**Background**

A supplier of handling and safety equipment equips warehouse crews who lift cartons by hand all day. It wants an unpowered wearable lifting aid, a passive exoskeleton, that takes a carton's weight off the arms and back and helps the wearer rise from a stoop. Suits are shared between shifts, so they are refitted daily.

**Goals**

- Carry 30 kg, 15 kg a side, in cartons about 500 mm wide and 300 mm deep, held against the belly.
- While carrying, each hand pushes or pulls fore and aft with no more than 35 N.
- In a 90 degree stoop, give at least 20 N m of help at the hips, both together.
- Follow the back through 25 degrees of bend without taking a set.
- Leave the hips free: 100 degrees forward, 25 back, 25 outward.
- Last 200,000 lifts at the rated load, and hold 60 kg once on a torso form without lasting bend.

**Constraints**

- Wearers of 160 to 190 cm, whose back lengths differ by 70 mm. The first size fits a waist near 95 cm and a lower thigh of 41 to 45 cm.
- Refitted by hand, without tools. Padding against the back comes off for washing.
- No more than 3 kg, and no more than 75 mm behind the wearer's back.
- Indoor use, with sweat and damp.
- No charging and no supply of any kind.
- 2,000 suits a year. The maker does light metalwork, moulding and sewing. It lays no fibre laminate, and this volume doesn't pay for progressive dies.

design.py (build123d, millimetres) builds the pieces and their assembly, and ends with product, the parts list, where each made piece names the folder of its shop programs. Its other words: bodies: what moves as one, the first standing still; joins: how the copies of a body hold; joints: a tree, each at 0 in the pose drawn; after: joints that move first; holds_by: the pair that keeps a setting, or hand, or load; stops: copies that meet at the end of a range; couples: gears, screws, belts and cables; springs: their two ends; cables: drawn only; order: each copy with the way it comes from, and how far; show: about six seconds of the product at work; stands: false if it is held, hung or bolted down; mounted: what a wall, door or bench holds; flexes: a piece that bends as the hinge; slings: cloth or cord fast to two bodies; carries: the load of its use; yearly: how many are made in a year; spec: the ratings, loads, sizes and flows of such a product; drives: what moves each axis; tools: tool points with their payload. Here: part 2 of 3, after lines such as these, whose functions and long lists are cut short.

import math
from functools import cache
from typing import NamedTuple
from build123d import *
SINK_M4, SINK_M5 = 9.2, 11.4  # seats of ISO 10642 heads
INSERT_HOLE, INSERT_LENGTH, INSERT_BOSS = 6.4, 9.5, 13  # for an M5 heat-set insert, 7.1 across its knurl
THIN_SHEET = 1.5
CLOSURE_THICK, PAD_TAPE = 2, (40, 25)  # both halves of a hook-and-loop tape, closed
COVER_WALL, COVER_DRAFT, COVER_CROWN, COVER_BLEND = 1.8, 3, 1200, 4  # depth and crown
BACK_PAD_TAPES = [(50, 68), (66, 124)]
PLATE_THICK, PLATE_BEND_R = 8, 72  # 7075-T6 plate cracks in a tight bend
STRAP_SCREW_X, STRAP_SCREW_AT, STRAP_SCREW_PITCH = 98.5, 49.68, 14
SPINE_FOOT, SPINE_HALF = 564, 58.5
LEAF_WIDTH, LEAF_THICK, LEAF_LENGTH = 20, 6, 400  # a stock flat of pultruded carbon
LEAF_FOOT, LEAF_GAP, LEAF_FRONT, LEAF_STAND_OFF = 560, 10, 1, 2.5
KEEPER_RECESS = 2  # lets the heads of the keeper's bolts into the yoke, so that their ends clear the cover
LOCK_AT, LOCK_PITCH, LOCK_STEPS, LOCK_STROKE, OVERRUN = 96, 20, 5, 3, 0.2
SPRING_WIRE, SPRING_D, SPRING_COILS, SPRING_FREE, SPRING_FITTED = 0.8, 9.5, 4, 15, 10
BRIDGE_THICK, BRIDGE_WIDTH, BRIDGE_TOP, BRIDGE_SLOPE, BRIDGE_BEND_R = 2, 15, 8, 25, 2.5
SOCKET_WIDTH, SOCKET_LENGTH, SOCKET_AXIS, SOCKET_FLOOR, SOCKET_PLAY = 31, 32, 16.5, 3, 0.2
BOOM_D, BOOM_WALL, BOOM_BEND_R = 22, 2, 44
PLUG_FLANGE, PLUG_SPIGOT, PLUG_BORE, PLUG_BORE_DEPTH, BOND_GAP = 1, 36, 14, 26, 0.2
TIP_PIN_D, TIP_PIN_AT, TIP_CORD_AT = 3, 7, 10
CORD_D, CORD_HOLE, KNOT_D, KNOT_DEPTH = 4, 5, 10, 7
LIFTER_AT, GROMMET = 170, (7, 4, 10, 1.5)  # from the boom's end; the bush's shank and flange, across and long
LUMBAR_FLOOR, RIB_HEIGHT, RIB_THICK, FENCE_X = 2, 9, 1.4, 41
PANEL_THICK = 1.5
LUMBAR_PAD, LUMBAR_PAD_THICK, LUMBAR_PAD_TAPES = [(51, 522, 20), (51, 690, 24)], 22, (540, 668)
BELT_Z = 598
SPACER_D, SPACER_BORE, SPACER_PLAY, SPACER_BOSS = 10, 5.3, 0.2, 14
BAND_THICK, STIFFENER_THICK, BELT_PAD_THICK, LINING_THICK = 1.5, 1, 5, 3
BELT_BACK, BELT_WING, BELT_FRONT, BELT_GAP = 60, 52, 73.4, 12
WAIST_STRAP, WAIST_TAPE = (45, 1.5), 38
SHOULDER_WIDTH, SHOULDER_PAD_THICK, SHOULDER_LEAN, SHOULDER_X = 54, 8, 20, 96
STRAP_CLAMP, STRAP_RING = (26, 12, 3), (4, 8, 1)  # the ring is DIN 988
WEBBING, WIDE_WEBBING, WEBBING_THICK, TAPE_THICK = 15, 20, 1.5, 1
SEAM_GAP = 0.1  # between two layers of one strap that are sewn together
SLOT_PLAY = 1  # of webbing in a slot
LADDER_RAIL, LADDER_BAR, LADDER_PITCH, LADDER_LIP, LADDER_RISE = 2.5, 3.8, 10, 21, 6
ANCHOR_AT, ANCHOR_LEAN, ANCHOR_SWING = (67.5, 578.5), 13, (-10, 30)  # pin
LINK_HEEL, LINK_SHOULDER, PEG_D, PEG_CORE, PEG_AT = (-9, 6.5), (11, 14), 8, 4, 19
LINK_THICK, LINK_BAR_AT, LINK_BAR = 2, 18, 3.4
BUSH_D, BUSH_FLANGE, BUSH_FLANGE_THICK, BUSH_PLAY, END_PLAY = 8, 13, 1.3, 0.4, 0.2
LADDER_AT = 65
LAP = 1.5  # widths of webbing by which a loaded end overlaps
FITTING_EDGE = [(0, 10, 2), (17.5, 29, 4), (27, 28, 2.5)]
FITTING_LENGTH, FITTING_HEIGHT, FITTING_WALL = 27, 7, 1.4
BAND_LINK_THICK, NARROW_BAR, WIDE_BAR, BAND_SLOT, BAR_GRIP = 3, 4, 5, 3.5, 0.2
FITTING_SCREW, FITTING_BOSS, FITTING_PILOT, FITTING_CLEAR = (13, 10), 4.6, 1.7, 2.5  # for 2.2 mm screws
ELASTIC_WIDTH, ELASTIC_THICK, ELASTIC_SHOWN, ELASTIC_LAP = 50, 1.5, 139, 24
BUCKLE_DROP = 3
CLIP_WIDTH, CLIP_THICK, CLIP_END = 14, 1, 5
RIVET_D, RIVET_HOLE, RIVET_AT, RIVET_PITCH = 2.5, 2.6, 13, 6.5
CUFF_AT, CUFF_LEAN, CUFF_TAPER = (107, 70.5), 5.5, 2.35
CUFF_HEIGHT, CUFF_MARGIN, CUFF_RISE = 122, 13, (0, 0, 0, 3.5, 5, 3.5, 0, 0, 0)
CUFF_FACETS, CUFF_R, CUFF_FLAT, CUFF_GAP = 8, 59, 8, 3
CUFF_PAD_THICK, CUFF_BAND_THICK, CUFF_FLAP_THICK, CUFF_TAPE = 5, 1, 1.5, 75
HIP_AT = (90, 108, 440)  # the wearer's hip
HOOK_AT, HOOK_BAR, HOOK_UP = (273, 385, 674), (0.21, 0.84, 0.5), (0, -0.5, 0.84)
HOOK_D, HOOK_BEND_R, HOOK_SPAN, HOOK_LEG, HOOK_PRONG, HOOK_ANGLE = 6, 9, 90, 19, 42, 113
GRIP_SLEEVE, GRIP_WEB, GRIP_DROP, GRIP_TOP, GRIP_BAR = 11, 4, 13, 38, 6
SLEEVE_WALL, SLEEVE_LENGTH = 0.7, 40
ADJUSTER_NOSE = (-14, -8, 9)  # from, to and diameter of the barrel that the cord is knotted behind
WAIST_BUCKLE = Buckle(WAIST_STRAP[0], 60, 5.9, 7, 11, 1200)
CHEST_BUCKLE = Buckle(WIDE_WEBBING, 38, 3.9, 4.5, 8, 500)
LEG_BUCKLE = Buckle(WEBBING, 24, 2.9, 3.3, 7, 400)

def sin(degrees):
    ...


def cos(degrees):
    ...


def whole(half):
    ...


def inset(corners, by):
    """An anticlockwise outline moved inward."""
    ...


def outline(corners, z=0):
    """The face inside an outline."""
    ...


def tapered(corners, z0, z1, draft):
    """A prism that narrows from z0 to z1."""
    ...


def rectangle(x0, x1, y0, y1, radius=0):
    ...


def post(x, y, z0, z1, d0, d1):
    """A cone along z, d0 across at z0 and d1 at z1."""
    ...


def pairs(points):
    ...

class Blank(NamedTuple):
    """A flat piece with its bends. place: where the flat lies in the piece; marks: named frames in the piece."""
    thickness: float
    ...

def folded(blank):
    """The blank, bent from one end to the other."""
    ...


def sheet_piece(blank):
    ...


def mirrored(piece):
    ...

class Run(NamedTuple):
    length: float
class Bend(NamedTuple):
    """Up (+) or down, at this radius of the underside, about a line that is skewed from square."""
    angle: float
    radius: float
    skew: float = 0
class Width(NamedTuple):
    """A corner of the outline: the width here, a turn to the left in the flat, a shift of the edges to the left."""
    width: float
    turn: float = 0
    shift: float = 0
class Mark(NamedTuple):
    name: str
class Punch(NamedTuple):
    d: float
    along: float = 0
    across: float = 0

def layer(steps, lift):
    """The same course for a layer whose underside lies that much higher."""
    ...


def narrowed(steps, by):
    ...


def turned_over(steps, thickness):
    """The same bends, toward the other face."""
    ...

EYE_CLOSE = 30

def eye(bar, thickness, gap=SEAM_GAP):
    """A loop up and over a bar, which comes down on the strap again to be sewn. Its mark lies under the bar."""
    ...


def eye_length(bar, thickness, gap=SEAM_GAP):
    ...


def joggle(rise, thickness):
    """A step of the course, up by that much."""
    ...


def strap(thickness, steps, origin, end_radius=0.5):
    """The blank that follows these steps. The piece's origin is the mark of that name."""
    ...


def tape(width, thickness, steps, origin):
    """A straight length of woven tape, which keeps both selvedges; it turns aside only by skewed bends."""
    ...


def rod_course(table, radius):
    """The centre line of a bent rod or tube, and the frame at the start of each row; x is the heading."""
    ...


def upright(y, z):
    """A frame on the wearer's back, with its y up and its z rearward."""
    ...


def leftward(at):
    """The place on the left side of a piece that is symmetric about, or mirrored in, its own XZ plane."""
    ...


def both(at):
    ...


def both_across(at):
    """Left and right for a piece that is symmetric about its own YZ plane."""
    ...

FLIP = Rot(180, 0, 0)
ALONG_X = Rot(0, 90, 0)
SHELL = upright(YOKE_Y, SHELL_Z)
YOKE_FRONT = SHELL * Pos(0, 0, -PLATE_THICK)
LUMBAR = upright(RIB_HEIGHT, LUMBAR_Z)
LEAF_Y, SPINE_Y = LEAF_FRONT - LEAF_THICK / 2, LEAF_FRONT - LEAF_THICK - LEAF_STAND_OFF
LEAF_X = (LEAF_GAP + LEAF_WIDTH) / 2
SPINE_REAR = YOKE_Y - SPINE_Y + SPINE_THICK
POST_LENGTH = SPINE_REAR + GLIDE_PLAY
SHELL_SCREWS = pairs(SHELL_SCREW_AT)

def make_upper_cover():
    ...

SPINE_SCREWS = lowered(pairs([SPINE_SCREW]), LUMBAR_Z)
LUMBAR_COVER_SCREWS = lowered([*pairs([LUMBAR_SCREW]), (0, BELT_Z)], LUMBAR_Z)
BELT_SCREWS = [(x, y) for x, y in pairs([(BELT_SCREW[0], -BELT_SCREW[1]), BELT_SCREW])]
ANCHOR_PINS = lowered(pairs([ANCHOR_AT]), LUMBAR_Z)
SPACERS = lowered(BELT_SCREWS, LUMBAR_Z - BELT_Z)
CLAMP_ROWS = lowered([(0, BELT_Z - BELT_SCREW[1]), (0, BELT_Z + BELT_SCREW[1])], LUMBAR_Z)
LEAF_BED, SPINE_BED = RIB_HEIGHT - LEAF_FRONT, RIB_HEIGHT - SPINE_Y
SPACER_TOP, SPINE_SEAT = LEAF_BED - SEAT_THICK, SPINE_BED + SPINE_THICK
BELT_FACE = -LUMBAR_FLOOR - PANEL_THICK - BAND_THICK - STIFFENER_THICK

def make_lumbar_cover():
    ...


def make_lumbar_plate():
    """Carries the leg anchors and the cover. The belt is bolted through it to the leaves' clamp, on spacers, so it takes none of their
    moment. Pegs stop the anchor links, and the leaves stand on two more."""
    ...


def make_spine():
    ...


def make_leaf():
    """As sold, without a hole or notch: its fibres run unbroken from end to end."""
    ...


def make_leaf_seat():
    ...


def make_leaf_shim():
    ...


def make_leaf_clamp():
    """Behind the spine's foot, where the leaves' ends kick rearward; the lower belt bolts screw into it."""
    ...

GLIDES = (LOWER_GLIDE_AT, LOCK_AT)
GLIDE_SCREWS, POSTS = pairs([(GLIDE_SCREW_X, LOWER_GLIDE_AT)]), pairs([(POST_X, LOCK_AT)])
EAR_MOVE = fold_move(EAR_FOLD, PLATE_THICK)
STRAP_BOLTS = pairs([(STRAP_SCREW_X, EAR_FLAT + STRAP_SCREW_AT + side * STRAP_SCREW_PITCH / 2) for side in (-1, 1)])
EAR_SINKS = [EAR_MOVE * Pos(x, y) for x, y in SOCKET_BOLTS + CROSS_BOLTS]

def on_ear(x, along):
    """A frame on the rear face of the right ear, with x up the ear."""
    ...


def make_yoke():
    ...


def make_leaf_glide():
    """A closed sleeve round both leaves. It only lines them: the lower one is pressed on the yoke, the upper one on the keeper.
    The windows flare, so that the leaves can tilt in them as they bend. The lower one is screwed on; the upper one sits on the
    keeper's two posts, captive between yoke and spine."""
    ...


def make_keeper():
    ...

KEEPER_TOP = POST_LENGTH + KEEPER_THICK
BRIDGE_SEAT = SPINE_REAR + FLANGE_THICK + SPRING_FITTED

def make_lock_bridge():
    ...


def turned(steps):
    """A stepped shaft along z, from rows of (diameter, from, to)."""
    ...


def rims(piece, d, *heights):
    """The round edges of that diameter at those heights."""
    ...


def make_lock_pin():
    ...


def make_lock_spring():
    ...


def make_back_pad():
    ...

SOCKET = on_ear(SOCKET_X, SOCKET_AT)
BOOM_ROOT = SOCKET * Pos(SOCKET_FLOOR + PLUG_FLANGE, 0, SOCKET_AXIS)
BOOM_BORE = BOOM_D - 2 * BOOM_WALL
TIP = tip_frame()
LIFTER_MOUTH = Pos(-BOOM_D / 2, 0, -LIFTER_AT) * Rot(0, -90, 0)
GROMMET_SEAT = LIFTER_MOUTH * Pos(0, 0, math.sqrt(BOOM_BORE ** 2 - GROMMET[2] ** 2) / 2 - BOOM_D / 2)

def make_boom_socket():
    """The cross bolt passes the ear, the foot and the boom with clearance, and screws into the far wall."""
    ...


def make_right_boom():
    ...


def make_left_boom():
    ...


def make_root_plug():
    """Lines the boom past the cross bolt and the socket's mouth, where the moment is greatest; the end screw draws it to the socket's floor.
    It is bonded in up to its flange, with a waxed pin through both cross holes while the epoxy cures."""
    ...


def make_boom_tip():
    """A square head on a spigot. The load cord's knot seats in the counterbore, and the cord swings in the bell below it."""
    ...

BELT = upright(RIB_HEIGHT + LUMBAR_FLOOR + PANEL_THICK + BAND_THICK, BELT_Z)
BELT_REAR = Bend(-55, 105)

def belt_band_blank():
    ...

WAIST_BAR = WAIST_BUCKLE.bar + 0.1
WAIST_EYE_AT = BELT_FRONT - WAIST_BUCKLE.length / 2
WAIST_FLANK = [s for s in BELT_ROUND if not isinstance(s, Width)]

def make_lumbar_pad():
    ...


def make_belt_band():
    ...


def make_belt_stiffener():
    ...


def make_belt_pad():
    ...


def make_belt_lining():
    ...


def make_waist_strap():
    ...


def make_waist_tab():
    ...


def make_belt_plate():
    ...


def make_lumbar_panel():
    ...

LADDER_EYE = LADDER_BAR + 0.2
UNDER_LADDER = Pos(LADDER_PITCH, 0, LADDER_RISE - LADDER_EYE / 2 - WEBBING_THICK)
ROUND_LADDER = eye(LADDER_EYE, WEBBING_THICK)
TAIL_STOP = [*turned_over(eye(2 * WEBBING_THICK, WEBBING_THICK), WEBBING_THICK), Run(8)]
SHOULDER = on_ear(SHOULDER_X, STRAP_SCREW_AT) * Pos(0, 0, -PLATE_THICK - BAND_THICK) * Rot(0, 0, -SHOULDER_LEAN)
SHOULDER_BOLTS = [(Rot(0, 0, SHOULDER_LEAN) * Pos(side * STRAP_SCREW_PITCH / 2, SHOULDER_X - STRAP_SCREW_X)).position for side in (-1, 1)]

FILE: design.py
SHOULDER_BACK = [Width(SHOULDER_WIDTH), Run(51), Mark("ear")]
LIFTER_ACROSS = -17
SHOULDER_OVER = [Run(16), Bend(-40, 22), Run(9), Bend(-20, 70), Run(12), Width(SHOULDER_WIDTH, 12), Mark("top"),
                 Run(12), Bend(-53, 55), Run(13), Width(SHOULDER_WIDTH, 0.5), Run(13),
                 Bend(-31, 125), Run(17), Width(SHOULDER_WIDTH, -25), Run(38), Mark("chest"), Run(38),
                 Width(SHOULDER_WIDTH - 8, -11, 1), Run(61), Width(SHOULDER_WIDTH - 18, 0, 1)]
SHOULDER_END = 27


@cache
def shoulder_strap_blank():
    """Narrows to an eye for the ladder lock."""
    bolts = [Punch(STRAP_RING[1] + 0.5, at.X, at.Y) for at in SHOULDER_BOLTS]
    back, over = narrowed(SHOULDER_BACK, 4), narrowed(SHOULDER_OVER, 4)
    return strap(BAND_THICK, [*back, *bolts, *over, Run(SHOULDER_END - 9), Width(WIDE_WEBBING), Run(9), Mark("bar"),
                              *eye(LADDER_EYE, BAND_THICK), Run(30), Width(WIDE_WEBBING)], "ear", 2)


@cache
def shoulder_pad_blank():
    # Unbroken over the strap clamp, which is drawn bedded in its back
    steps = [*SHOULDER_BACK, *SHOULDER_OVER, Run(SHOULDER_END - 6), Width(WIDE_WEBBING + 6)]
    return strap(SHOULDER_PAD_THICK, layer(steps, -SHOULDER_PAD_THICK), "ear", 6)


STRAP_CLAMP_HOLES = pairs([(STRAP_SCREW_PITCH / 2, 0)])


def strap_clamp_blank():
    # It is drawn down on two rings that stand in the strap, and squeezes the strap by a third
    length, width, thick = STRAP_CLAMP
    return Blank(thick, rectangle(-length / 2, length / 2, -width / 2, width / 2, width / 2 - 0.5))


@cache
def lifter_tab_blank():
    # A loop across the crest of the shoulder strap, which the lifter cord is tied into
    return tape(WEBBING, TAPE_THICK, [Run(32), Mark("cord"), *eye(CORD_HOLE, TAPE_THICK), Run(22)], "cord")


SIDE_TAIL = [Run(76), Bend(60, 30, 15), Run(9), Bend(-31, 30, -30), Run(10), Bend(-22, 30, 17), Run(12)]
SIDE_RIBS = [Run(20), Bend(-40, 40, -6), Run(8), Bend(-38.5, 40, -38), Run(21.5), Bend(62, 40, 60), Run(19.7), Bend(-54.5, 40, -24), Run(42)]


@cache
def side_strap_blank():
    """From its loose tail through the ladder lock, and round the ribs to the belt, where it is sewn in under the pad."""
    return tape(WEBBING, WEBBING_THICK, [*TAIL_STOP[::-1], *SIDE_TAIL, *ROUND_LADDER[::-1], Mark("bar"), *SIDE_RIBS], "bar")


CHEST_SEAM = SHOULDER * shoulder_strap_blank().marks["chest"] * Pos(0, 0, BAND_THICK)
CHEST = Plane((CHEST_BUCKLE.length / 2, CHEST_SEAM.position.Y, CHEST_SEAM.position.Z), x_dir=(-1, 0, 0),
              z_dir=(0, Plane(CHEST_SEAM).z_dir.Y, Plane(CHEST_SEAM).z_dir.Z)).location
CHEST_BAR = CHEST_BUCKLE.bar + 0.1


@cache
def chest_strap_blank():
    # Its tail is set by hook and loop
    return tape(WIDE_WEBBING, BAND_THICK, [Run(75), Mark("bar"), *eye(CHEST_BAR, BAND_THICK, CLOSURE_THICK), Run(55)], "bar")


def make_right_shoulder_strap():
    return sheet_piece(shoulder_strap_blank())


def make_left_shoulder_strap():
    return mirrored(make_right_shoulder_strap())


def make_right_shoulder_pad():
    return sheet_piece(shoulder_pad_blank())


def make_left_shoulder_pad():
    return mirrored(make_right_shoulder_pad())


def make_right_side_strap():
    return sheet_piece(side_strap_blank())


def make_left_side_strap():
    return mirrored(make_right_side_strap())


def make_chest_strap():
    return sheet_piece(chest_strap_blank())


def make_lifter_tab():
    return sheet_piece(lifter_tab_blank())


def make_strap_clamp():
    with BuildPart() as clamp:
        add(folded(strap_clamp_blank()))
        with Locations(*STRAP_CLAMP_HOLES):
            Hole(4 / 2)
    return clamp.part


SHOULDER_LADDER = SHOULDER * shoulder_strap_blank().marks["bar"] * Pos(0, 0, LADDER_EYE / 2 + BAND_THICK)
LIFTER_TAB = SHOULDER * shoulder_strap_blank().marks["top"] * Pos(0, LIFTER_ACROSS, BAND_THICK) * Rot(0, 0, -90)

# ---------------------------------------------------------------- leg links

ANCHOR_SEAT = LUMBAR * Pos(*ANCHOR_PINS[1], RIB_HEIGHT)
ANCHOR = ANCHOR_SEAT * Pos(0, 0, (LINK_THICK + END_PLAY) / 2) * Rot(0, 0, ANCHOR_LEAN - 90)
LEG_LADDER = ANCHOR * Pos(LADDER_AT, 0, (LADDER_BAR - LINK_THICK) / 2)
BUSH_LENGTH = LINK_THICK + END_PLAY
BUSH_BORE = 5.2


def webbing_slot(x0, x1, webbing):
    half = (webbing + SLOT_PLAY) / 2
    return rectangle(x0, x1, -half, half, 1)


def anchor_link_blank():
    end, slot = LINK_BAR_AT + LINK_BAR / 2, LINK_BAR_AT - LINK_BAR / 2
    flank = [(*LINK_HEEL, 7), (*LINK_SHOULDER, 6), (end, LINK_SHOULDER[1], 2)]
    corners = [(x, -y, r) for x, y, r in flank] + flank[::-1]
    return Blank(LINK_THICK, corners, [(0, 0, BUSH_D + BUSH_PLAY)], [webbing_slot(slot - 4, slot, WIDE_WEBBING)])


def make_anchor_link():
    return sheet_piece(anchor_link_blank())


def make_anchor_bush():
    with BuildPart() as bush:
        add(turned([(BUSH_D, 0, BUSH_LENGTH), (BUSH_FLANGE, BUSH_LENGTH, BUSH_LENGTH + BUSH_FLANGE_THICK)]))
        chamfer(rims(bush, BUSH_D, 0), 0.3)
        Hole(BUSH_BORE / 2)
    return bush.part


@cache
def anchor_tab_blank():
    """Round the ladder lock's bar and the link's. Its ends overlap by 1.5 widths, and are box-stitched through three layers
    in the 43 mm between the two, on the bench."""
    span, lap = LADDER_AT - LINK_BAR_AT + LINK_BAR / 2 - BAR_GRIP, LAP * WIDE_WEBBING + 2
    return tape(WIDE_WEBBING, TAPE_THICK, [Run(lap + 1), *eye(LADDER_BAR, TAPE_THICK)[::-1], Mark("bar"), Run(span),
                                           Bend(180, LINK_THICK / 2 + TAPE_THICK), Run(LINK_BAR + 1),
                                           *joggle(LINK_THICK - TAPE_THICK - 2 * SEAM_GAP, TAPE_THICK), Run(lap + 1)], "bar")


def make_anchor_tab():
    return sheet_piece(anchor_tab_blank())


LEG_SEAT = [Run(16), Bend(-36.5, 30, -23), Run(27), Bend(23, 30, 53), Run(17), Bend(43.5, 30, -30), Run(11), Bend(-17, 30, 29.5), Run(13)]


@cache
def leg_strap_blank():
    # From its tail through the ladder lock, and forward under the seat to a sewn loop round the upper link
    thick, over, (last, straight) = WEBBING_THICK, NARROW_BAR - BAR_GRIP, LEG_SEAT[-2:]
    up, slope, level = joggle(BAND_LINK_THICK - SEAM_GAP, thick)
    loop = [Run(over), Bend(180, BAND_LINK_THICK / 2 + thick), Run(over), up, slope, level]
    step = (up.radius + level.radius) * sin(EYE_CLOSE) + slope.length * cos(EYE_CLOSE)
    sewn = [Run(straight.length - step), Bend(-last.angle, last.radius - SEAM_GAP, -last.skew), Run(6.5)]
    return tape(WEBBING, thick, [*TAIL_STOP[::-1], Run(56), *ROUND_LADDER[::-1], Mark("bar"), *LEG_SEAT, Mark("fitting"),
                                 *turned_over(loop, thick), *sewn], "bar")


def make_right_leg_strap():
    return sheet_piece(leg_strap_blank())


def make_left_leg_strap():
    return mirrored(make_right_leg_strap())


# A fitting's origin is the narrow end of the face between its link and its cap, with z rearward
UPPER_FITTING = LEG_LADDER * UNDER_LADDER * leg_strap_blank().marks["fitting"]
LOWER_FITTING = UPPER_FITTING * Pos(2 * FITTING_LENGTH + ELASTIC_SHOWN, 0) * Rot(0, 0, 180)
FITTING_OUTLINE = [(x, -y, r) for x, y, r in FITTING_EDGE] + FITTING_EDGE[::-1]
FITTING_SCREWS = [(FITTING_SCREW[0], side * FITTING_SCREW[1]) for side in (-1, 1)]
RIVETS = [(RIVET_AT, side * RIVET_PITCH / 2) for side in (-1, 1)]


def band_link_blank():
    # Takes the whole pull, from the strap's bar or the buckle tab's rivets to a bar as wide as the elastic
    wide = FITTING_LENGTH - WIDE_BAR
    slots = [webbing_slot(NARROW_BAR, NARROW_BAR + BAND_SLOT, WEBBING), webbing_slot(wide - BAND_SLOT, wide, ELASTIC_WIDTH)]
    holes = [(x, y, RIVET_HOLE) for x, y in RIVETS] + [(x, y, FITTING_CLEAR) for x, y in FITTING_SCREWS]
    return Blank(BAND_LINK_THICK, FITTING_OUTLINE, holes, slots)


def make_band_link():
    return sheet_piece(band_link_blank())


@cache
def fitting_forms():
    """The cap over a band link, screwed on from the body side; it carries no load."""
    room = FITTING_HEIGHT - FITTING_WALL
    with BuildPart() as outside:
        add(tapered(FITTING_OUTLINE, 0, FITTING_HEIGHT, COVER_DRAFT))
        fillet(outside.faces().sort_by(Axis.Z)[-1].edges(), 1.5)
    with BuildPart() as hollow:
        add(tapered(inset(FITTING_OUTLINE, FITTING_WALL), -0.5, room, 1))
        for x0, x1, width in ((-2, 4, WEBBING), (FITTING_LENGTH - 4, FITTING_LENGTH + 2, ELASTIC_WIDTH)):
            add(tapered(webbing_slot(x0, x1, width), -0.5, WEBBING_THICK + 0.5, COVER_DRAFT))
        add([post(x, y, 0, room, FITTING_BOSS, FITTING_BOSS + 0.2) - post(x, y, 0, room, FITTING_PILOT, FITTING_PILOT - 0.1)
             for x, y in FITTING_SCREWS], mode=Mode.SUBTRACT)
    return outside.part, hollow.part


def make_band_fitting():
    outside, hollow = fitting_forms()
    with BuildPart() as cap:
        add(outside)
        add(hollow, mode=Mode.SUBTRACT)
    return cap.part


@cache
def elastic_blank():
    """Woven elastic, 50 mm wide, that stretches by 150%: one ring round both links' bars, lapped and box-stitched on the
    body side. Its two strands give 0.45 N/mm each, and stretch by 100 and 120% in a stoop of 90 degrees."""
    thick, half = ELASTIC_THICK, ELASTIC_SHOWN / 2 + WIDE_BAR - BAR_GRIP
    back, step = Bend(-180, BAND_LINK_THICK / 2), joggle(thick + SEAM_GAP, thick)
    return tape(ELASTIC_WIDTH, thick, [Run(half + ELASTIC_LAP / 2), back, Run(half), Mark("middle"), Run(half), back,
                                       Run(half - ELASTIC_LAP), *step, Run(1.3 * ELASTIC_LAP)], "middle")


def make_elastic_band():
    return sheet_piece(elastic_blank())


LEG_BAR = LEG_BUCKLE.bar + 0.1
LEG_EYE = LEG_BAR / 2 + TAPE_THICK


@cache
def buckle_tab_blank():
    # The buckle sits too close under the fitting for a sewn lap: a steel U round its bar is riveted to both faces of the link
    leg = [Run(BUCKLE_DROP + RIVET_AT), *[Punch(RIVET_HOLE, 0, y) for _, y in RIVETS], Run(CLIP_END), Width(CLIP_WIDTH)]
    return strap(CLIP_THICK, [*leg[::-1], Mark("bar"), Bend(180, BAND_LINK_THICK / 2 + CLIP_THICK), *leg], "bar", 2)


@cache
def cuff_tab_blank():
    """Doubled round the buckle's lower bar, and box-stitched to the inside of the cuff's band, where it beds in the pad."""
    return tape(WEBBING, TAPE_THICK, [Run(54), Mark("bar"), *eye(LEG_BAR, TAPE_THICK), Run(48)], "bar")


def make_buckle_tab():
    return sheet_piece(buckle_tab_blank())


def make_cuff_tab():
    return sheet_piece(cuff_tab_blank())


BUCKLE_TAB = LOWER_FITTING * Pos(-BUCKLE_DROP, 0, -BAND_LINK_THICK - CLIP_THICK) * Rot(0, 0, 180)
CUFF_BUCKLE = LOWER_FITTING * Pos(-BUCKLE_DROP, 0, -BAND_LINK_THICK / 2) * Rot(0, 0, 180)
CUFF_TAB = CUFF_BUCKLE * Pos(LEG_BUCKLE.length, 0, -LEG_EYE) * Rot(0, 0, 180)
CUFF = upright(CUFF_TAB.position.Y - 2 * TAPE_THICK - SEAM_GAP, CUFF_AT[1]) * Pos(CUFF_AT[0], 0) * Rot(0, 0, -CUFF_LEAN)
# A cuff is a cone of eight rounded facets
CUFF_TURN = -2 * math.degrees(math.asin(sin(CUFF_TAPER) * sin(180 / CUFF_FACETS)))
CUFF_BEND = Bend(-2 * math.degrees(math.atan(math.tan(math.pi / CUFF_FACETS) * cos(CUFF_TAPER))), CUFF_R)
SQUARE = Rot(0, 0, -CUFF_TURN / 2)  # from the course after a facet's turn to the facet's own middle line


def cuff_facet(number):
    rise = CUFF_RISE[number]
    return [Run(CUFF_FLAT / 2), Width(CUFF_HEIGHT + rise, CUFF_TURN, rise / 2), Mark(f"facet {number}"), Run(CUFF_FLAT / 2)]


def cuff_steps():
    """From the seam in front, round the thigh."""
    seam = [Width(CUFF_HEIGHT), Run((CUFF_FLAT - CUFF_GAP) / 2), CUFF_BEND]
    facets = [step for number in range(1, CUFF_FACETS) for step in (*cuff_facet(number), CUFF_BEND)]
    return [*seam, *facets[:-1], *seam[::-1]]


@cache
def cuff_pad_blank():
    return strap(CUFF_PAD_THICK, layer(cuff_steps(), -CUFF_PAD_THICK), "facet 4", 3)


@cache
def cuff_band_blank():
    return strap(CUFF_BAND_THICK, narrowed(cuff_steps(), 2 * CUFF_MARGIN), "facet 4", 3)


FLAP_END = [CUFF_BEND._replace(angle=-16), Run(4), Width(CUFF_HEIGHT)]
FLAP_OVERLAP = [CUFF_BEND, *cuff_facet(1), CUFF_BEND, *cuff_facet(2), *FLAP_END]
FLAP_KNEE = 20  # radius at which the flap comes down from its tape to its seam


@cache
def cuff_flap_blank():
    """Sewn beside the seam, it closes the cuff on the inside of the thigh by hook and loop, and lets it out by 60 mm."""
    arm, margin = CUFF_R + CUFF_BAND_THICK - FLAP_KNEE, 2 * CUFF_MARGIN + 2
    knee = math.degrees(math.acos(arm / (arm + CLOSURE_THICK)))
    sewn = [Width(CUFF_HEIGHT), Run(8 + (arm + CLOSURE_THICK) * sin(knee)), Bend(-knee, FLAP_KNEE)]
    return strap(CUFF_FLAP_THICK, narrowed([*sewn, *layer([*cuff_facet(0), *FLAP_OVERLAP], CUFF_BAND_THICK + CLOSURE_THICK)], margin), "facet 1", 6)


def make_cuff_pad():
    return sheet_piece(cuff_pad_blank())


def make_cuff_band():
    return sheet_piece(cuff_band_blank())


def make_cuff_flap():
    return sheet_piece(cuff_flap_blank())


# ---------------------------------------------------------------- hooks

HOOK_TABLE = [(HOOK_PRONG, 0, HOOK_ANGLE), (HOOK_LEG, 90, 90), (HOOK_SPAN - 2 * HOOK_BEND_R, 0, 90),
              (HOOK_LEG, -90, HOOK_ANGLE), (HOOK_PRONG, 0, 0)]
HOOK_COURSE, HOOK_FRAMES = rod_course(HOOK_TABLE, HOOK_BEND_R)
# The hook's origin is the middle of its bar, with y up and z toward the prongs' tips
HOOK_START = Rot(90, 0, 0) * (HOOK_FRAMES[2] * Pos(HOOK_SPAN / 2 - HOOK_BEND_R, 0)).inverse()
HOOK = Plane(HOOK_AT, x_dir=-Vector(HOOK_BAR), z_dir=Vector(HOOK_UP).cross(Vector(HOOK_BAR))).location
HAND_BAR = GRIP_BAR + 0.2
HAND_EYE = HAND_BAR / 2 + WEBBING_THICK
HAND_STRAP = HOOK * Pos(0, GRIP_TOP, HAND_EYE) * Rot(0, 0, 90) * FLIP
PRONG_TIPS = [HOOK_START * ALONG_X, HOOK_START * HOOK_FRAMES[-1] * Rot(0, -90, 0)]


def make_hook():
    with BuildPart() as hook:
        with BuildSketch(Plane(HOOK_START * ALONG_X)):
            Circle(HOOK_D / 2)
        sweep(path=HOOK_START * HOOK_COURSE)
        chamfer([edge for end in hook.faces().filter_by(GeomType.PLANE) for edge in end.edges()], 1)
    return hook.part


@cache
def grip_body():
    """A palm plate, a sleeve round the hook's bar and corners, and a bar for the hand strap."""
    half, slot = HOOK_SPAN / 2, WEBBING / 2 + 1
    web = whole([(half, -GRIP_DROP + 2, 2), (half, 0, 8), (slot + 3.5, GRIP_TOP + 2.2, 3)])
    with BuildLine() as sleeve:
        FilletPolyline((-half, -GRIP_DROP), (-half, 0), (half, 0), (half, -GRIP_DROP), radius=HOOK_BEND_R)
    with BuildPart() as grip:
        with BuildSketch(Plane((-half, -GRIP_DROP, 0), x_dir=(0, 0, 1), z_dir=(0, 1, 0))):
            Circle(GRIP_SLEEVE / 2)
        sweep(path=sleeve.wire())
        extrude(outline(web), GRIP_WEB / 2, both=True)
        extrude(outline(rectangle(-slot, slot, GRIP_TOP - 7, GRIP_TOP + 5, 1)), GRIP_WEB, both=True, mode=Mode.SUBTRACT)
        with Locations((0, GRIP_TOP)):
            Cylinder(GRIP_BAR / 2, 2 * slot + 5, rotation=(90, 90, 0))
    return grip.part


def make_hook_grip():
    with BuildPart() as grip:
        add(grip_body())
        add(make_hook(), mode=Mode.SUBTRACT)
    return grip.part

@cache
def hand_strap_blank():
    wrist, straight = Bend(-49, 12, 53), 23
    forearm = [Run(24), Bend(-48, 12, -58), Run(25), Bend(25, 12, 58), Run(90)]
    sewn = [Run(11), Bend(-wrist.angle, wrist.radius + 2 * WEBBING_THICK + SEAM_GAP, -wrist.skew),
            Run(straight - eye_length(HAND_BAR, WEBBING_THICK))]
    # Its tail, through the line adjuster, sets the hook's height
    return tape(WEBBING, WEBBING_THICK, [*sewn, *eye(HAND_BAR, WEBBING_THICK)[::-1], Mark("grip"), Run(straight), wrist, *forearm,
                                         Mark("adjuster"), *ROUND_LADDER, Run(70), *TAIL_STOP], "grip")


def make_right_hand_strap():
    return sheet_piece(hand_strap_blank())


def make_left_hand_strap():
    return mirrored(make_right_hand_strap())


ADJUSTER = HAND_STRAP * hand_strap_blank().marks["adjuster"] * Rot(0, 0, 180) * UNDER_LADDER.inverse()

# ---------------------------------------------------------------- bought parts


def make_screw(head, d, length, key=0):
    """head: (radius, z) from the shank up and in; key: the size of its hexagon socket."""
    top = head[-1][1]
    with BuildPart() as screw:
        with BuildSketch(Plane.XZ):
            Polygon((0, -length), (0.39 * d, -length), (d / 2, 0.11 * d - length), *head, (0, top), align=None)
        revolve(axis=Axis.Z)
        with BuildSketch(Plane.XY.offset(top)):
            if key:
                RegularPolygon(key / 2, 6, major_radius=False)
            else:
                Rectangle(d, 0.8)
                Rectangle(0.8, d)
        extrude(amount=-0.4 * d, mode=Mode.SUBTRACT)
    return screw.part


def make_button_screw(d, length):
    """ISO 7380"""
    rim, high, key = {4: (3.8, 2.2, 2.5), 5: (4.75, 2.75, 3), 6: (5.25, 3.3, 4)}[d]
    dome = [(rim, 0), (rim, 0.15 * high), (0.9 * rim, 0.4 * high), (0.7 * rim, 0.75 * high), (0.46 * rim, high)]
    return make_screw([(d / 2, 0), *dome], d, length, key)


SUNK_HEADS = {4: (8.96, 2.5), 5: (11.2, 3)}  # across the head, and the key


def make_sunk_screw(d, length):
    """ISO 10642"""
    head, key = SUNK_HEADS[d]
    return make_screw([(d / 2, (d - head) / 2), (head / 2, 0)], d, length, key)


def make_rivet(d, grip):
    """Solid, with round heads, as set"""
    rim, high = 0.875 * d, 0.6 * d
    with BuildPart() as rivet:
        with BuildSketch(Plane.XZ):
            with BuildLine():
                TangentArc((0, high), (rim, 0), tangent=(1, 0))
                Polyline((rim, 0), (d / 2, 0), (d / 2, -grip), (rim, -grip))
                TangentArc((0, -grip - high), (rim, -grip), tangent=(1, 0))
                Line((0, high), (0, -grip - high))
            make_face()
        revolve(axis=Axis.Z)
    return rivet.part


def make_tapping_screw(d, length):
    """Pan head"""
    rim, high = {2.2: (2.1, 1.8), 3.5: (3.3, 2.9)}[d]
    return make_screw([(d / 2, 0), (rim, 0), (rim, 0.58 * high), (0.68 * rim, high)], d, length)


def make_lock_nut():
    """ISO 7040 M5"""
    with BuildPart() as nut:
        with BuildSketch():
            RegularPolygon(8 / 2, 6, major_radius=False)
        extrude(amount=4.7)
        add(post(0, 0, 4.7, 6.2, 7.5, 6.4))
        Hole(5 / 2)
    return nut.part


def make_ring(steps, bore):
    with BuildPart() as ring:
        add(turned(steps))
        Hole(bore / 2)
    return ring.part


def make_spring_pin(d, length):
    """ISO 8752, as it sits in its hole"""
    with BuildPart() as pin:
        add(turned([(d, 0, length)]))
        chamfer(rims(pin, d, 0, length), 0.3)
        Hole(0.3 * d)
        with Locations((d / 2, 0, length / 2)):
            Box(d, 0.2, length, mode=Mode.SUBTRACT)
    return pin.part


def make_hook_sleeve():
    """A rubber cap over a prong, which keeps the carton from sliding."""
    with BuildPart() as sleeve:
        add(turned([(HOOK_D + 2 * SLEEVE_WALL, -1.5, SLEEVE_LENGTH)]))
        fillet(rims(sleeve, HOOK_D + 2 * SLEEVE_WALL, -1.5), 2)
        add(turned([(HOOK_D, 0, SLEEVE_LENGTH)]), mode=Mode.SUBTRACT)
    return sleeve.part


def make_pad_tape():
    with BuildPart() as patch:
        Box(*PAD_TAPE, CLOSURE_THICK, align=(Align.CENTER, Align.CENTER, Align.MIN))
    return patch.part


def make_waist_tape():
    course = layer([BELT_REAR._replace(angle=-30), *WAIST_FLANK], BAND_THICK + WAIST_STRAP[1])
    return sheet_piece(tape(WAIST_TAPE, CLOSURE_THICK, [Run(2), *course, Run(10)], "front"))


def make_chest_tape():
    return sheet_piece(tape(WIDE_WEBBING, CLOSURE_THICK, [Mark("start"), Run(48)], "start"))


def make_cuff_tape():
    course = narrowed([Width(CUFF_HEIGHT), Run(2), *FLAP_OVERLAP], CUFF_HEIGHT - CUFF_TAPE)
    return sheet_piece(strap(CLOSURE_THICK, layer(course, CUFF_BAND_THICK), "facet 1"))


def ladder(eye_half, start):
    """Two cheeks from the point start, (x, z), the bar that a 15 mm strap rounds, and the toothed lip. Bar and lip stand off the line of
    pull, so that the pull turns the lip down on the tail."""
    slot, lip = (WEBBING + SLOT_PLAY) / 2, LADDER_RISE + SEAM_GAP + WEBBING_THICK - LADDER_EYE / 2
    bar, end, outer = (LADDER_PITCH, LADDER_RISE), (LADDER_LIP, LADDER_RISE - 1), eye_half + LADDER_RAIL
    with BuildPart() as frame:
        for inner, a, b in ((eye_half, start, bar), (slot, bar, end)):
            with BuildSketch(Plane.XZ.offset(inner)):
                SlotCenterPoint(((a[0] + b[0]) / 2, (a[1] + b[1]) / 2), b, LADDER_BAR + 1 + (a == bar))
            extrude(amount=outer - inner)
        mirror(about=Plane.XZ)
        with Locations((LADDER_PITCH, 0, LADDER_RISE)):
            Cylinder(LADDER_BAR / 2, 2 * slot, rotation=(90, 0, 0))
        with Locations((LADDER_LIP - 0.5, 0, lip + 1)):
            Box(3, 2 * slot, 2)
    return frame.part


def make_ladder_lock():
    """Its fixed bar takes a 20 mm eye."""
    half = (WIDE_WEBBING + SLOT_PLAY) / 2
    with BuildPart() as lock:
        add(ladder(half, (0, 0)))
        Cylinder(LADDER_BAR / 2, 2 * half, rotation=(90, 0, 0))
    return lock.part


def make_line_adjuster():
    """A ladder lock with a barrel in place of its fixed bar: the load cord runs straight in, and is knotted behind it."""
    half, (start, end, d) = (WEBBING + SLOT_PLAY) / 2, ADJUSTER_NOSE
    with BuildPart() as adjuster:
        add(ladder(half, (end - 2, 0)))
        with Locations((end - 2, 0)):
            Box(4, 2 * half, LADDER_BAR)
        with Locations(Pos((start + end) / 2, 0) * ALONG_X):
            Cylinder(d / 2, end - start)
        with Locations(Pos(start, 0) * Rot(0, -90, 0)):
            CounterSinkHole(CORD_HOLE / 2, CORD_HOLE / 2 + 1, end - start + 1, 90)
    return adjuster.part


def buckle_end(buckle, reach):
    """A bar between two cheeks, on a cross piece."""
    slot = buckle.webbing / 2 + 0.5
    with BuildPart() as end:
        extrude(outline(rectangle(-buckle.bar / 2 - 0.5, reach, -slot - 2.5, slot + 2.5, 1)), buckle.bar / 2 + 0.6, both=True)
        extrude(outline(rectangle(-buckle.bar, buckle.room, -slot, slot)), buckle.thick, both=True, mode=Mode.SUBTRACT)
        Cylinder(buckle.bar / 2, 2 * slot, rotation=(90, 0, 0))
    return end.part


def buckle_sizes(buckle):
    """Half its width, where the socket's body begins and ends, and where its side windows do."""
    start, end = buckle.room + 2.5, buckle.length - buckle.room
    return buckle.webbing / 2 + 3, start, end, start + 0.3 * (end - start), start + 0.8 * (end - start)


def make_buckle_plug(buckle):
    half, start, end, catch, nose = buckle_sizes(buckle)
    prong = [(start - 1, half - 3.6, 0), (nose, half - 3.6, 0), (nose - 0.3, half - 1, 0), (catch + 2.5, half + 3, 1), (catch, half + 3, 0.5),
             (catch, half - 1.7, 0), (start - 1, half - 1.7, 0)]
    with BuildPart() as plug:
        add(buckle_end(buckle, start))
        for corners in (prong, [(x, -y, r) for x, y, r in prong], rectangle(start - 1, nose, -2, 2)):
            extrude(outline(corners), buckle.thick / 2 - 1.7, both=True)
    return plug.part


def make_buckle_socket(buckle):
    half, start, end, catch, nose = buckle_sizes(buckle)
    with BuildPart() as socket:
        with Locations(((start + end) / 2, 0)):
            Box(end - start, 2 * half, buckle.thick)
        fillet(socket.edges().filter_by(Axis.X), 1.4)
        add(Pos(buckle.length, 0) * Rot(0, 0, 180) * buckle_end(buckle, buckle.room + 2))
        for corners in (rectangle(0, nose + 0.5, 1.5 - half, half - 1.5), rectangle(catch, nose + 0.5, -half - 1, half + 1)):
            extrude(outline(corners), buckle.thick / 2 - 1.5, both=True, mode=Mode.SUBTRACT)
    return socket.part


# ---------------------------------------------------------------- assembly

BELT_RIGHT = BELT * belt_band_blank().marks["front"] * Pos(0, 0, BAND_THICK)
WAIST_PLACE = BELT_RIGHT * Pos(WAIST_EYE_AT, 0, WAIST_BAR / 2 + WAIST_STRAP[1])
CHEST_PLACE = CHEST * Pos(0, 0, CHEST_BAR / 2 + BAND_THICK)
BELT_INSIDE = BELT * Pos(0, 0, -STIFFENER_THICK)
CLAMP_PLACE = on_ear(STRAP_SCREW_X, STRAP_SCREW_AT) * Pos(0, 0, -PLATE_THICK - STRAP_RING[2] - STRAP_CLAMP[2])
EAR_FRONT = YOKE_FRONT * EAR_MOVE
CUFFS = [at * SQUARE.inverse() for at in both_across(CUFF)]
FLAPS = [at * SQUARE.inverse() for at in both_across(CUFFS[1] * cuff_band_blank().marks["facet 1"] * SQUARE * Pos(0, 0, CUFF_BAND_THICK))]
FITTINGS = both(UPPER_FITTING) + both(LOWER_FITTING)
BACK_PAD_PLACE, LUMBAR_PAD_PLACE = YOKE_FRONT * Rot(0, 180, 0), BELT * Pos(0, 0, BAND_THICK) * Rot(0, 180, 0)
CHEST_TAPE_AT = eye_length(CHEST_BAR, BAND_THICK, CLOSURE_THICK) + 52

if __name__ == "__main__":
    leaf, seat, shim, glide, socket = make_leaf(), make_leaf_seat(), make_leaf_shim(), make_leaf_glide(), make_boom_socket()
    plug, tip, strap_clamp, chest_strap = make_root_plug(), make_boom_tip(), make_strap_clamp(), make_chest_strap()
    belt_pad, lining, lifter_tab = make_belt_pad(), make_belt_lining(), make_lifter_tab()
    link, bush, anchor_tab, band_link = make_anchor_link(), make_anchor_bush(), make_anchor_tab(), make_band_link()
    fitting, elastic, buckle_tab, cuff_tab = make_band_fitting(), make_elastic_band(), make_buckle_tab(), make_cuff_tab()
    cuff_pad, cuff_band, cuff_flap = make_cuff_pad(), make_cuff_band(), make_cuff_flap()
    hook, grip, adjuster, sleeve = make_hook(), make_hook_grip(), make_line_adjuster(), make_hook_sleeve()
    ladder, leg_plug, leg_socket = make_ladder_lock(), make_buckle_plug(LEG_BUCKLE), make_buckle_socket(LEG_BUCKLE)
    pad_tape, chest_tape, cuff_tape = make_pad_tape(), make_chest_tape(), make_cuff_tape()
    insert, spacer = make_ring([(INSERT_HOLE, -INSERT_LENGTH, 0)], 5), make_ring([(SPACER_D, BELT_FACE, SPACER_TOP)], SPACER_BORE)
    leaf_spacer, guide_post = (make_ring([(SPACER_D, 0, length)], SPACER_BORE) for length in (LEAF_THICK, POST_LENGTH))
    strap_ring = make_ring([(STRAP_RING[1], -STRAP_RING[2], 0)], STRAP_RING[0] + 0.1)
    grommet = make_ring([(GROMMET[0], 0, GROMMET[1]), (GROMMET[2], -GROMMET[3], 0)], CORD_HOLE)
    tip_pin, nut, rivet = make_spring_pin(TIP_PIN_D, BOOM_D), make_lock_nut(), make_rivet(RIVET_D, BAND_LINK_THICK + 2 * CLIP_THICK)
    cover_screw, long_screw, fitting_screw = make_tapping_screw(3.5, 16), make_tapping_screw(3.5, 16), make_tapping_screw(2.2, 8)
    spine_screw, anchor_screw, belt_screw = make_button_screw(5, 12), make_button_screw(5, 10), make_button_screw(5, 35)
    strap_screw, end_screw = make_button_screw(4, 12), make_button_screw(6, 12)
    keeper_bolt, socket_screw, cross_bolt = make_sunk_screw(5, 35), make_sunk_screw(4, 16), make_sunk_screw(4, 40)
    SINK, KEEPER_SINK = (Pos(0, 0, (sink - SUNK_HEADS[d][0]) / 2) * FLIP for d, sink in ((4, SINK_M4), (5, SINK_M5)))

    assembly = Compound(children=[
        LUMBAR * make_lumbar_plate(),  # Lumbar plate-1
        LUMBAR * make_lumbar_cover(),  # Lumbar cover-1
        *[LUMBAR * Pos(x, y, z) * insert for places, z in ((SPINE_SCREWS, SPINE_BED), (ANCHOR_PINS, RIB_HEIGHT)) for x, y in places],  # Insert M5
        *[LUMBAR * Pos(x, y, SPACER_TOP) * seat for x, y in CLAMP_ROWS],  # Leaf seat
        *[upright(LEAF_FRONT, LEAF_FOOT) * Pos(side * LEAF_X, 0) * leaf for side in (-1, 1)],  # Leaf
        *[LUMBAR * Pos(x, y, LEAF_BED) * leaf_spacer for x, y in SPACERS],  # Leaf spacer
        *[LUMBAR * Pos(x, y, LEAF_BED + LEAF_THICK) * shim for x, y in CLAMP_ROWS],  # Leaf shim
        upright(SPINE_Y, SPINE_FOOT) * make_spine(),  # Spine-1
        *[LUMBAR * Pos(x, y, SPINE_SEAT) * spine_screw for x, y in SPINE_SCREWS],  # Spine screw
        LUMBAR * Pos(*CLAMP_ROWS[0], SPINE_SEAT) * make_leaf_clamp(),  # Leaf clamp-1
        *[LUMBAR * Pos(x, y, -LUMBAR_FLOOR) * FLIP * cover_screw for x, y in LUMBAR_COVER_SCREWS],  # Cover screw
        LUMBAR * Pos(0, 0, -LUMBAR_FLOOR - PANEL_THICK) * make_lumbar_panel(),  # Lumbar panel-1
        *[LUMBAR * Pos(x, y) * spacer for x, y in SPACERS],  # Belt spacer
        BELT * make_belt_band(),  # Belt band-1
        BELT_INSIDE * make_belt_stiffener(),  # Belt stiffener-1
        *[at * belt_pad for at in both(BELT * Pos(BELT_WING, 0, -BELT_PAD_THICK))],  # Belt pad
        *[at * lining for at in both(BELT * Pos(BELT_WING, 0, -BELT_PAD_THICK - LINING_THICK))],  # Belt lining
        BELT_INSIDE * Pos(0, 0, -THIN_SHEET) * make_belt_plate(),  # Belt plate-1
        *[BELT_INSIDE * Pos(x, y, -THIN_SHEET) * FLIP * belt_screw for x, y in BELT_SCREWS],  # Belt screw
        *[LUMBAR * Pos(x, y, SPINE_SEAT) * nut for x, y in SPACERS[2:]],  # Belt nut
        LUMBAR_PAD_PLACE * make_lumbar_pad(),  # Lumbar pad-1
        *[LUMBAR_PAD_PLACE * Pos(0, z - BELT_Z) * pad_tape for z in LUMBAR_PAD_TAPES],  # Pad tape
        BELT_RIGHT * make_waist_strap(),  # Waist strap-1
        BELT_RIGHT * Pos(0, 0, WAIST_STRAP[1]) * make_waist_tape(),  # Waist tape-1
        leftward(BELT_RIGHT) * make_waist_tab(),  # Waist tab-1
        WAIST_PLACE * make_buckle_plug(WAIST_BUCKLE),  # Waist buckle plug-1
        WAIST_PLACE * make_buckle_socket(WAIST_BUCKLE),  # Waist buckle socket-1

        YOKE_FRONT * make_yoke(),  # Yoke-1
        *[SHELL * Pos(0, y) * glide for y in GLIDES],  # Leaf glide
        *[YOKE_FRONT * Pos(x, y) * FLIP * long_screw for x, y in GLIDE_SCREWS],  # Glide screw
        *[SHELL * Pos(x, y) * guide_post for x, y in POSTS],  # Guide post
        *[YOKE_FRONT * Pos(x, y, KEEPER_RECESS) * KEEPER_SINK * keeper_bolt for x, y in POSTS],  # Keeper bolt
        SHELL * Pos(0, LOCK_AT, POST_LENGTH) * make_keeper(),  # Keeper-1
        SHELL * Pos(0, LOCK_AT, SPINE_REAR) * make_lock_pin(),  # Lock pin-1
        SHELL * Pos(0, LOCK_AT, BRIDGE_SEAT - SPRING_FITTED) * make_lock_spring(),  # Lock spring-1
        SHELL * Pos(0, LOCK_AT, BRIDGE_SEAT) * make_lock_bridge(),  # Lock bridge-1
        *[SHELL * Pos(x, y, KEEPER_TOP + BRIDGE_THICK) * nut for x, y in POSTS],  # Keeper nut
        SHELL * make_upper_cover(),  # Upper cover-1
        *[YOKE_FRONT * Pos(x, y) * FLIP * cover_screw for x, y in SHELL_SCREWS],  # Cover screw
        BACK_PAD_PLACE * make_back_pad(),  # Back pad-1
        *[BACK_PAD_PLACE * Pos(x, y) * pad_tape for x, y in pairs(BACK_PAD_TAPES)],  # Pad tape

        *[at * socket for at in both(SOCKET)],  # Boom socket
        *[YOKE_FRONT * at * SINK * socket_screw for at in EAR_SINKS[:-2]],  # Socket screw
        leftward(BOOM_ROOT) * make_left_boom(),  # Left boom-1
        BOOM_ROOT * make_right_boom(),  # Right boom-1
        *[at * ALONG_X * plug for at in both(BOOM_ROOT)],  # Root plug
        *[YOKE_FRONT * at * SINK * cross_bolt for at in EAR_SINKS[-2:]],  # Cross bolt
        *[at * Pos(0, 0, SOCKET_AXIS) * Rot(0, -90, 0) * end_screw for at in both(SOCKET)],  # End screw
        *[at * tip for at in both(TIP)],  # Boom tip
        *[at * Pos(0, BOOM_D / 2, -TIP_PIN_AT) * Rot(90, 0, 0) * tip_pin for at in both(TIP)],  # Tip pin
        *[at * GROMMET_SEAT * grommet for at in both(TIP)],  # Cord bush

        leftward(SHOULDER) * make_left_shoulder_strap(),  # Left shoulder strap-1
        SHOULDER * make_right_shoulder_strap(),  # Right shoulder strap-1
        leftward(SHOULDER) * Pos(0, 0, -SHOULDER_PAD_THICK) * make_left_shoulder_pad(),  # Left shoulder pad-1
        SHOULDER * Pos(0, 0, -SHOULDER_PAD_THICK) * make_right_shoulder_pad(),  # Right shoulder pad-1
        *[at * lifter_tab for at in both(LIFTER_TAB)],  # Lifter tab
        *[at * strap_clamp for at in both(CLAMP_PLACE)],  # Strap clamp
        *[EAR_FRONT * Pos(x, y) * strap_ring for x, y in STRAP_BOLTS],  # Strap ring
        *[EAR_FRONT * Pos(x, y, PLATE_THICK) * strap_screw for x, y in STRAP_BOLTS],  # Strap screw
        *[at * ladder for at in both(SHOULDER_LADDER) + both(LEG_LADDER)],  # Ladder lock
        leftward(SHOULDER_LADDER * UNDER_LADDER) * make_left_side_strap(),  # Left side strap-1
        SHOULDER_LADDER * UNDER_LADDER * make_right_side_strap(),  # Right side strap-1
        *[at * chest_strap for at in both(CHEST)],  # Chest strap
        *[at * Pos(-CHEST_TAPE_AT, 0, BAND_THICK) * chest_tape for at in both(CHEST)],  # Chest tape
        CHEST_PLACE * make_buckle_plug(CHEST_BUCKLE),  # Chest buckle plug-1
        CHEST_PLACE * make_buckle_socket(CHEST_BUCKLE),  # Chest buckle socket-1

        *[at * Pos(0, 0, -LINK_THICK / 2) * link for at in both(ANCHOR)],  # Anchor link
        *[at * bush for at in both(ANCHOR_SEAT)],  # Anchor bush
        *[at * Pos(0, 0, BUSH_LENGTH + BUSH_FLANGE_THICK) * anchor_screw for at in both(ANCHOR_SEAT)],  # Anchor screw
        *[at * Pos(0, 0, -LADDER_BAR / 2 - TAPE_THICK) * Rot(0, 0, 180) * anchor_tab for at in both(LEG_LADDER)],  # Anchor tab
        leftward(LEG_LADDER * UNDER_LADDER) * make_left_leg_strap(),  # Left leg strap-1
        LEG_LADDER * UNDER_LADDER * make_right_leg_strap(),  # Right leg strap-1
        *[at * Pos(0, 0, -BAND_LINK_THICK) * band_link for at in FITTINGS],  # Band link
        *[at * fitting for at in FITTINGS],  # Band fitting
        *[at * Pos(x, y, -BAND_LINK_THICK) * FLIP * fitting_screw for x, y in FITTING_SCREWS for at in FITTINGS],  # Fitting screw
        *[at * Pos(FITTING_LENGTH + ELASTIC_SHOWN / 2, 0) * elastic for at in both(UPPER_FITTING)],  # Elastic band
        *[at * buckle_tab for at in both(BUCKLE_TAB)],  # Buckle tab
        *[at * Pos(x, y, CLIP_THICK) * rivet for x, y in RIVETS for at in both(LOWER_FITTING)],  # Tab rivet
        *[at * leg_plug for at in both(CUFF_BUCKLE)],  # Leg buckle plug
        *[at * leg_socket for at in both(CUFF_BUCKLE)],  # Leg buckle socket
        *[at * cuff_tab for at in both(CUFF_TAB)],  # Cuff tab
        *[at * Pos(0, 0, -CUFF_PAD_THICK) * cuff_pad for at in CUFFS],  # Cuff pad
        *[at * cuff_band for at in CUFFS],  # Cuff band
        *[at * cuff_tape for at in FLAPS],  # Cuff tape
        *[at * Pos(0, 0, CLOSURE_THICK) * cuff_flap for at in FLAPS],  # Cuff flap

        *[at * hook for at in both_across(HOOK)],  # Hook
        *[at * grip for at in both_across(HOOK)],  # Hook grip
        *[at * prong * sleeve for prong in PRONG_TIPS for at in both_across(HOOK)],  # Hook sleeve
        leftward(HAND_STRAP) * make_left_hand_strap(),  # Left hand strap-1
        HAND_STRAP * make_right_hand_strap(),  # Right hand strap-1
        *[at * adjuster for at in both(ADJUSTER)],  # Line adjuster
    ])

# ---------------------------------------------------------------- product

REAR, FRONT, UP, DOWN = [0, -1, 0], [0, 1, 0], [0, 0, 1], [0, 0, -1]
SIDES = [(1, "Left", -1), (2, "Right", 1)]
GREY, BLACK, GREY_CLOTH, BLACK_CLOTH, DARK_CLOTH = "#47484a plastic", "#1b1b1c plastic", "#454648 fabric", "#19191a fabric", "#2a2a2c fabric"
BLACK_METAL = "#232425 anodised"


def copies(name, *numbers):
    return [f"{name}-{n}" for n in numbers]


def made(name, material, finish, **more):
    return {name: {"folder": name.lower().replace(" ", "_"), "material": material, "finish": finish, **more}}


def handed(name, material, finish):
    return made(f"Left {name}", material, finish) | made(f"Right {name}", material, finish)


def tapped(d, pitch, start, end):
    return {"male": False, "d": d, "pitch": pitch, "from": list(start), "to": list(end)}


def bought_buckle(name, buckle, grams):
    unit = {"bought": f"side-release buckle for {buckle.webbing} mm webbing, rated {buckle.newtons} N", "material": "acetal (POM)",
            "finish": BLACK, "grams": grams / 2}
    return {f"{name} buckle plug": unit, f"{name} buckle socket": unit}


def sided(v, side):
    x, y, z = v
    return [round(side * x, 3), round(y, 3), round(z, 3)]


def way(at, x, y, z, side=1):
    """A direction of a frame on the right, on either side."""
    return sided((at * Pos(x, y, z)).position - at.position, side)


def spot(at, x, y, z, side=1):
    return sided((at * Pos(x, y, z)).position, side)


def put(names, direction, travel=30):
    return {"put": [names] if isinstance(names, str) else names, "from": direction, "travel": travel}


def threaded(*names):
    return {"put": list(names), "in_place": "threaded"}


def fitting_copies(n):
    return [f"Band link-{n}", f"Band fitting-{n}", *copies("Fitting screw", n, n + 4)]


def leg_bodies(n, hand):
    cuff = ("Leg buckle plug", "Leg buckle socket", "Cuff tab", "Cuff pad", "Cuff band", "Cuff tape", "Cuff flap")
    return {f"{hand.lower()} anchor": [f"Anchor link-{n}", f"Anchor tab-{n}", f"Ladder lock-{n + 2}", f"{hand} leg strap-1"],
            f"{hand.lower()} strap": [f"Elastic band-{n}", *fitting_copies(n)],
            f"{hand.lower()} fitting": [*fitting_copies(n + 2), f"Buckle tab-{n}", *copies("Tab rivet", n, n + 2)],
            f"{hand.lower()} thigh": [f"{name}-{n}" for name in cuff],
            f"{hand.lower()} hook": [f"Hook-{n}", f"Hook grip-{n}", *copies("Hook sleeve", n, n + 2), f"{hand} hand strap-1", f"Line adjuster-{n}"]}


def side_joins(n, hand):
    return [[f"Root plug-{n}", f"{hand} boom-1", "glue"], [f"Tip pin-{n}", f"Boom tip-{n}", "press"], [f"Tip pin-{n}", f"{hand} boom-1", "press"],
            [f"Cord bush-{n}", f"{hand} boom-1", "press"],
            # Epoxy fills the clamp's play, and with the bars' coats keeps carbon and aluminium apart
            *[[f"Leaf-{n}", bar, "glue"] for bar in copies("Leaf seat", 1, 2) + copies("Leaf shim", 1, 2)],
            [f"Leaf spacer-{n}", "Leaf shim-1", "glue"], [f"Leaf spacer-{n + 2}", "Leaf shim-2", "glue"],
            [f"{hand} shoulder pad-1", f"{hand} shoulder strap-1", "glue"], [f"Chest strap-{n}", f"{hand} shoulder strap-1", "sew"],
            [f"Lifter tab-{n}", f"{hand} shoulder strap-1", "sew"], [f"Chest tape-{n}", f"Chest strap-{n}", "sew"],
            ["Belt band-1", f"Belt pad-{n}", "sew"], [f"Belt lining-{n}", f"Belt pad-{n}", "sew"],  # edge-stitched over their whole length
            [f"{hand} side strap-1", "Belt stiffener-1", "sew"],  # box-stitched through stiffener and band
            [f"Cuff band-{n}", f"Cuff pad-{n}", "sew"], [f"Cuff flap-{n}", f"Cuff band-{n}", "sew"], [f"Cuff tab-{n}", f"Cuff band-{n}", "sew"],
            [f"Cuff tape-{n}", f"Cuff band-{n}", "sew"], [f"Cuff tape-{n}", f"Cuff flap-{n}", "sew"],  # its loop half, and its hook half
            [f"Hook grip-{n}", f"Hook-{n}", "overmould"], *[[sleeve, f"Hook-{n}", "glue"] for sleeve in copies("Hook sleeve", n, n + 2)],
            # These are woven through a ladder lock, whose lip holds them
            [f"{hand} side strap-1", f"Ladder lock-{n}", "tie"], [f"{hand} leg strap-1", f"Ladder lock-{n + 2}", "tie"],
            [f"{hand} hand strap-1", f"Line adjuster-{n}", "tie"],
            # These are eyes round a bar, each sewn to its own strap and not to the bar
            [f"{hand} shoulder strap-1", f"Ladder lock-{n}", "tie"], [f"{hand} hand strap-1", f"Hook grip-{n}", "tie"],
            [f"{hand} leg strap-1", f"Band link-{n}", "tie"],
            [f"Elastic band-{n}", f"Band link-{n}", "tie"], [f"Elastic band-{n}", f"Band link-{n + 2}", "tie"],
            [f"Cuff tab-{n}", f"Leg buckle socket-{n}", "sew"]]

def side_joints(n, hand, side):
    name, bar = hand.lower(), spot(LEG_LADDER * UNDER_LADDER, 0, 0, WEBBING_THICK / 2, side)
    # The leaf bends with the spine, over its whole free length
    return [{"name": f"{name} leaf", "type": "hinge", "on": "pelvis", "moves": f"{name} leaf", "at": [side * LEAF_X, *TRUNK_AT[1:]],
             "axis": [-1, 0, 0], "range": TRUNK_RANGE, "flexes": f"Leaf-{n}"},
            {"name": f"{name} hip abduction", "type": "hinge", "on": "pelvis", "moves": f"{name} anchor", "at": sided(ANCHOR.position, side),
             "axis": [0, -side, 0], "range": ANCHOR_SWING, "holds_by": "load"},
            # The strap curves round the seat along its whole length
            {"name": f"{name} strap bend", "type": "hinge", "on": f"{name} anchor", "moves": f"{name} strap", "at": bar,
             "axis": [1, 0, 0], "range": [-10, 90], "flexes": f"{hand} leg strap-1"},
            # A stoop of 90 degrees takes up 140 mm of elastic band: 125 N a side, 90 mm behind the joint, is 22 N m in all.
            # The hinge is the wearer's own hip, and the cuff is strapped to the thigh; the suit has no pin there
            {"name": f"{name} hip flexion", "type": "hinge", "on": f"{name} anchor", "moves": f"{name} thigh", "at": sided(HIP_AT, side),
             "axis": [1, 0, 0], "range": [-30, 110], "holds_by": "load"},
            # The lower fitting's tab turns on the buckle's bar, and follows the band's pull
            {"name": f"{name} buckle", "type": "hinge", "on": f"{name} thigh", "moves": f"{name} fitting", "at": spot(CUFF_BUCKLE, 0, 0, 0, side),
             "axis": way(CUFF_BUCKLE, 0, 1, 0, side), "slack": True},
            {"name": f"{name} hook", "type": "ball", "on": "shoulders", "moves": f"{name} hook", "axis": UP,
             "at": spot(TIP, -BOOM_D / 2, 0, TIP_CORD_AT, side), "slack": True}]


def side_cords(n, hand, side):
    """The load cord, between a knot in the boom's tip and one in the line adjuster, and the lifter cord, from a knot
    in the boom to a bowline through the lifter tab."""
    hook, mouth, loop = f"{hand.lower()} hook", TIP * LIFTER_MOUTH, LIFTER_TAB * Pos(0, 0, TAPE_THICK + CORD_HOLE / 2)
    load = [["shoulders", spot(TIP, BOOM_D / 2 - 2, 0, TIP_CORD_AT, side), way(TIP, -1, 0, 0, side)],
            ["shoulders", spot(TIP, -BOOM_D / 2, 0, TIP_CORD_AT, side), way(TIP, -1, 0, 0, side)],
            *[[hook, spot(ADJUSTER, x, 0, 0, side), way(ADJUSTER, 1, 0, 0, side)] for x in (ADJUSTER_NOSE[0], ADJUSTER_NOSE[1] + 3)]]
    lifter = [*[["shoulders", spot(mouth, 0, 0, z, side), way(mouth, 0, 0, 1, side)] for z in (-BOOM_D / 2, 2)],
              *[["shoulders", spot(loop, 0, y, 0, side), way(loop, 0, -1, 0, side)] for y in (WEBBING / 2 + 1, -WEBBING / 2 - 1)]]
    return [{"d": CORD_D, "finish": DARK_CLOTH, "through": points} for points in (load, lifter)]


def boom_steps(n, hand, side):
    along, front = way(SOCKET, 1, 0, 0, side), way(SOCKET, 0, 0, -1, side)
    # The lifter cord goes in by its hole and out at the boom's open end, takes its bush and a knot there, and draws them back
    # into the hole; then the tip goes in
    bush = {"put": [f"Cord bush-{n}"], "path": [way(TIP, BOOM_BORE / 2, 0, 0, side), way(TIP, 0, 0, LIFTER_AT + GROMMET[2], side)]}
    boom = [{"put": [f"{hand} boom-1"]}, put(f"Root plug-{n}", way(SOCKET, -1, 0, 0, side), PLUG_SPIGOT + 5), bush,
            put(f"Boom tip-{n}", way(TIP, 0, 0, 1, side)), put(f"Tip pin-{n}", way(TIP, 0, 1, 0, side))]
    return [put(f"Boom socket-{n}", way(SOCKET, 0, 0, 1, side)), put(copies("Socket screw", n, n + 2), front),
            {"group": f"{hand} boom", "steps": boom}, put(f"@{hand} boom", along, 35), put(f"Cross bolt-{n}", front, 45),
            put(f"End screw-{n}", way(SOCKET, -1, 0, 0, side), 14)]


def harness_steps(n, hand, side):
    front = way(SOCKET, 0, 0, -1, side)
    return [threaded(f"{hand} shoulder strap-1"), threaded(f"Lifter tab-{n}"), put(copies("Strap ring", n, n + 2), front),
            put(f"Strap clamp-{n}", front), put(copies("Strap screw", n, n + 2), way(SOCKET, 0, 0, 1, side)),
            put(f"{hand} shoulder pad-1", [0, -0.1, -1], 12)]


def leg_steps(n, hand, side):
    anchor = [{"put": [f"Anchor link-{n}"]}, put(f"Ladder lock-{n + 2}", REAR), threaded(f"Anchor tab-{n}")]
    return [{"group": f"{hand} anchor", "steps": anchor}, put(f"@{hand} anchor", REAR),
            put(f"Anchor bush-{n}", REAR), put(f"Anchor screw-{n}", REAR)]
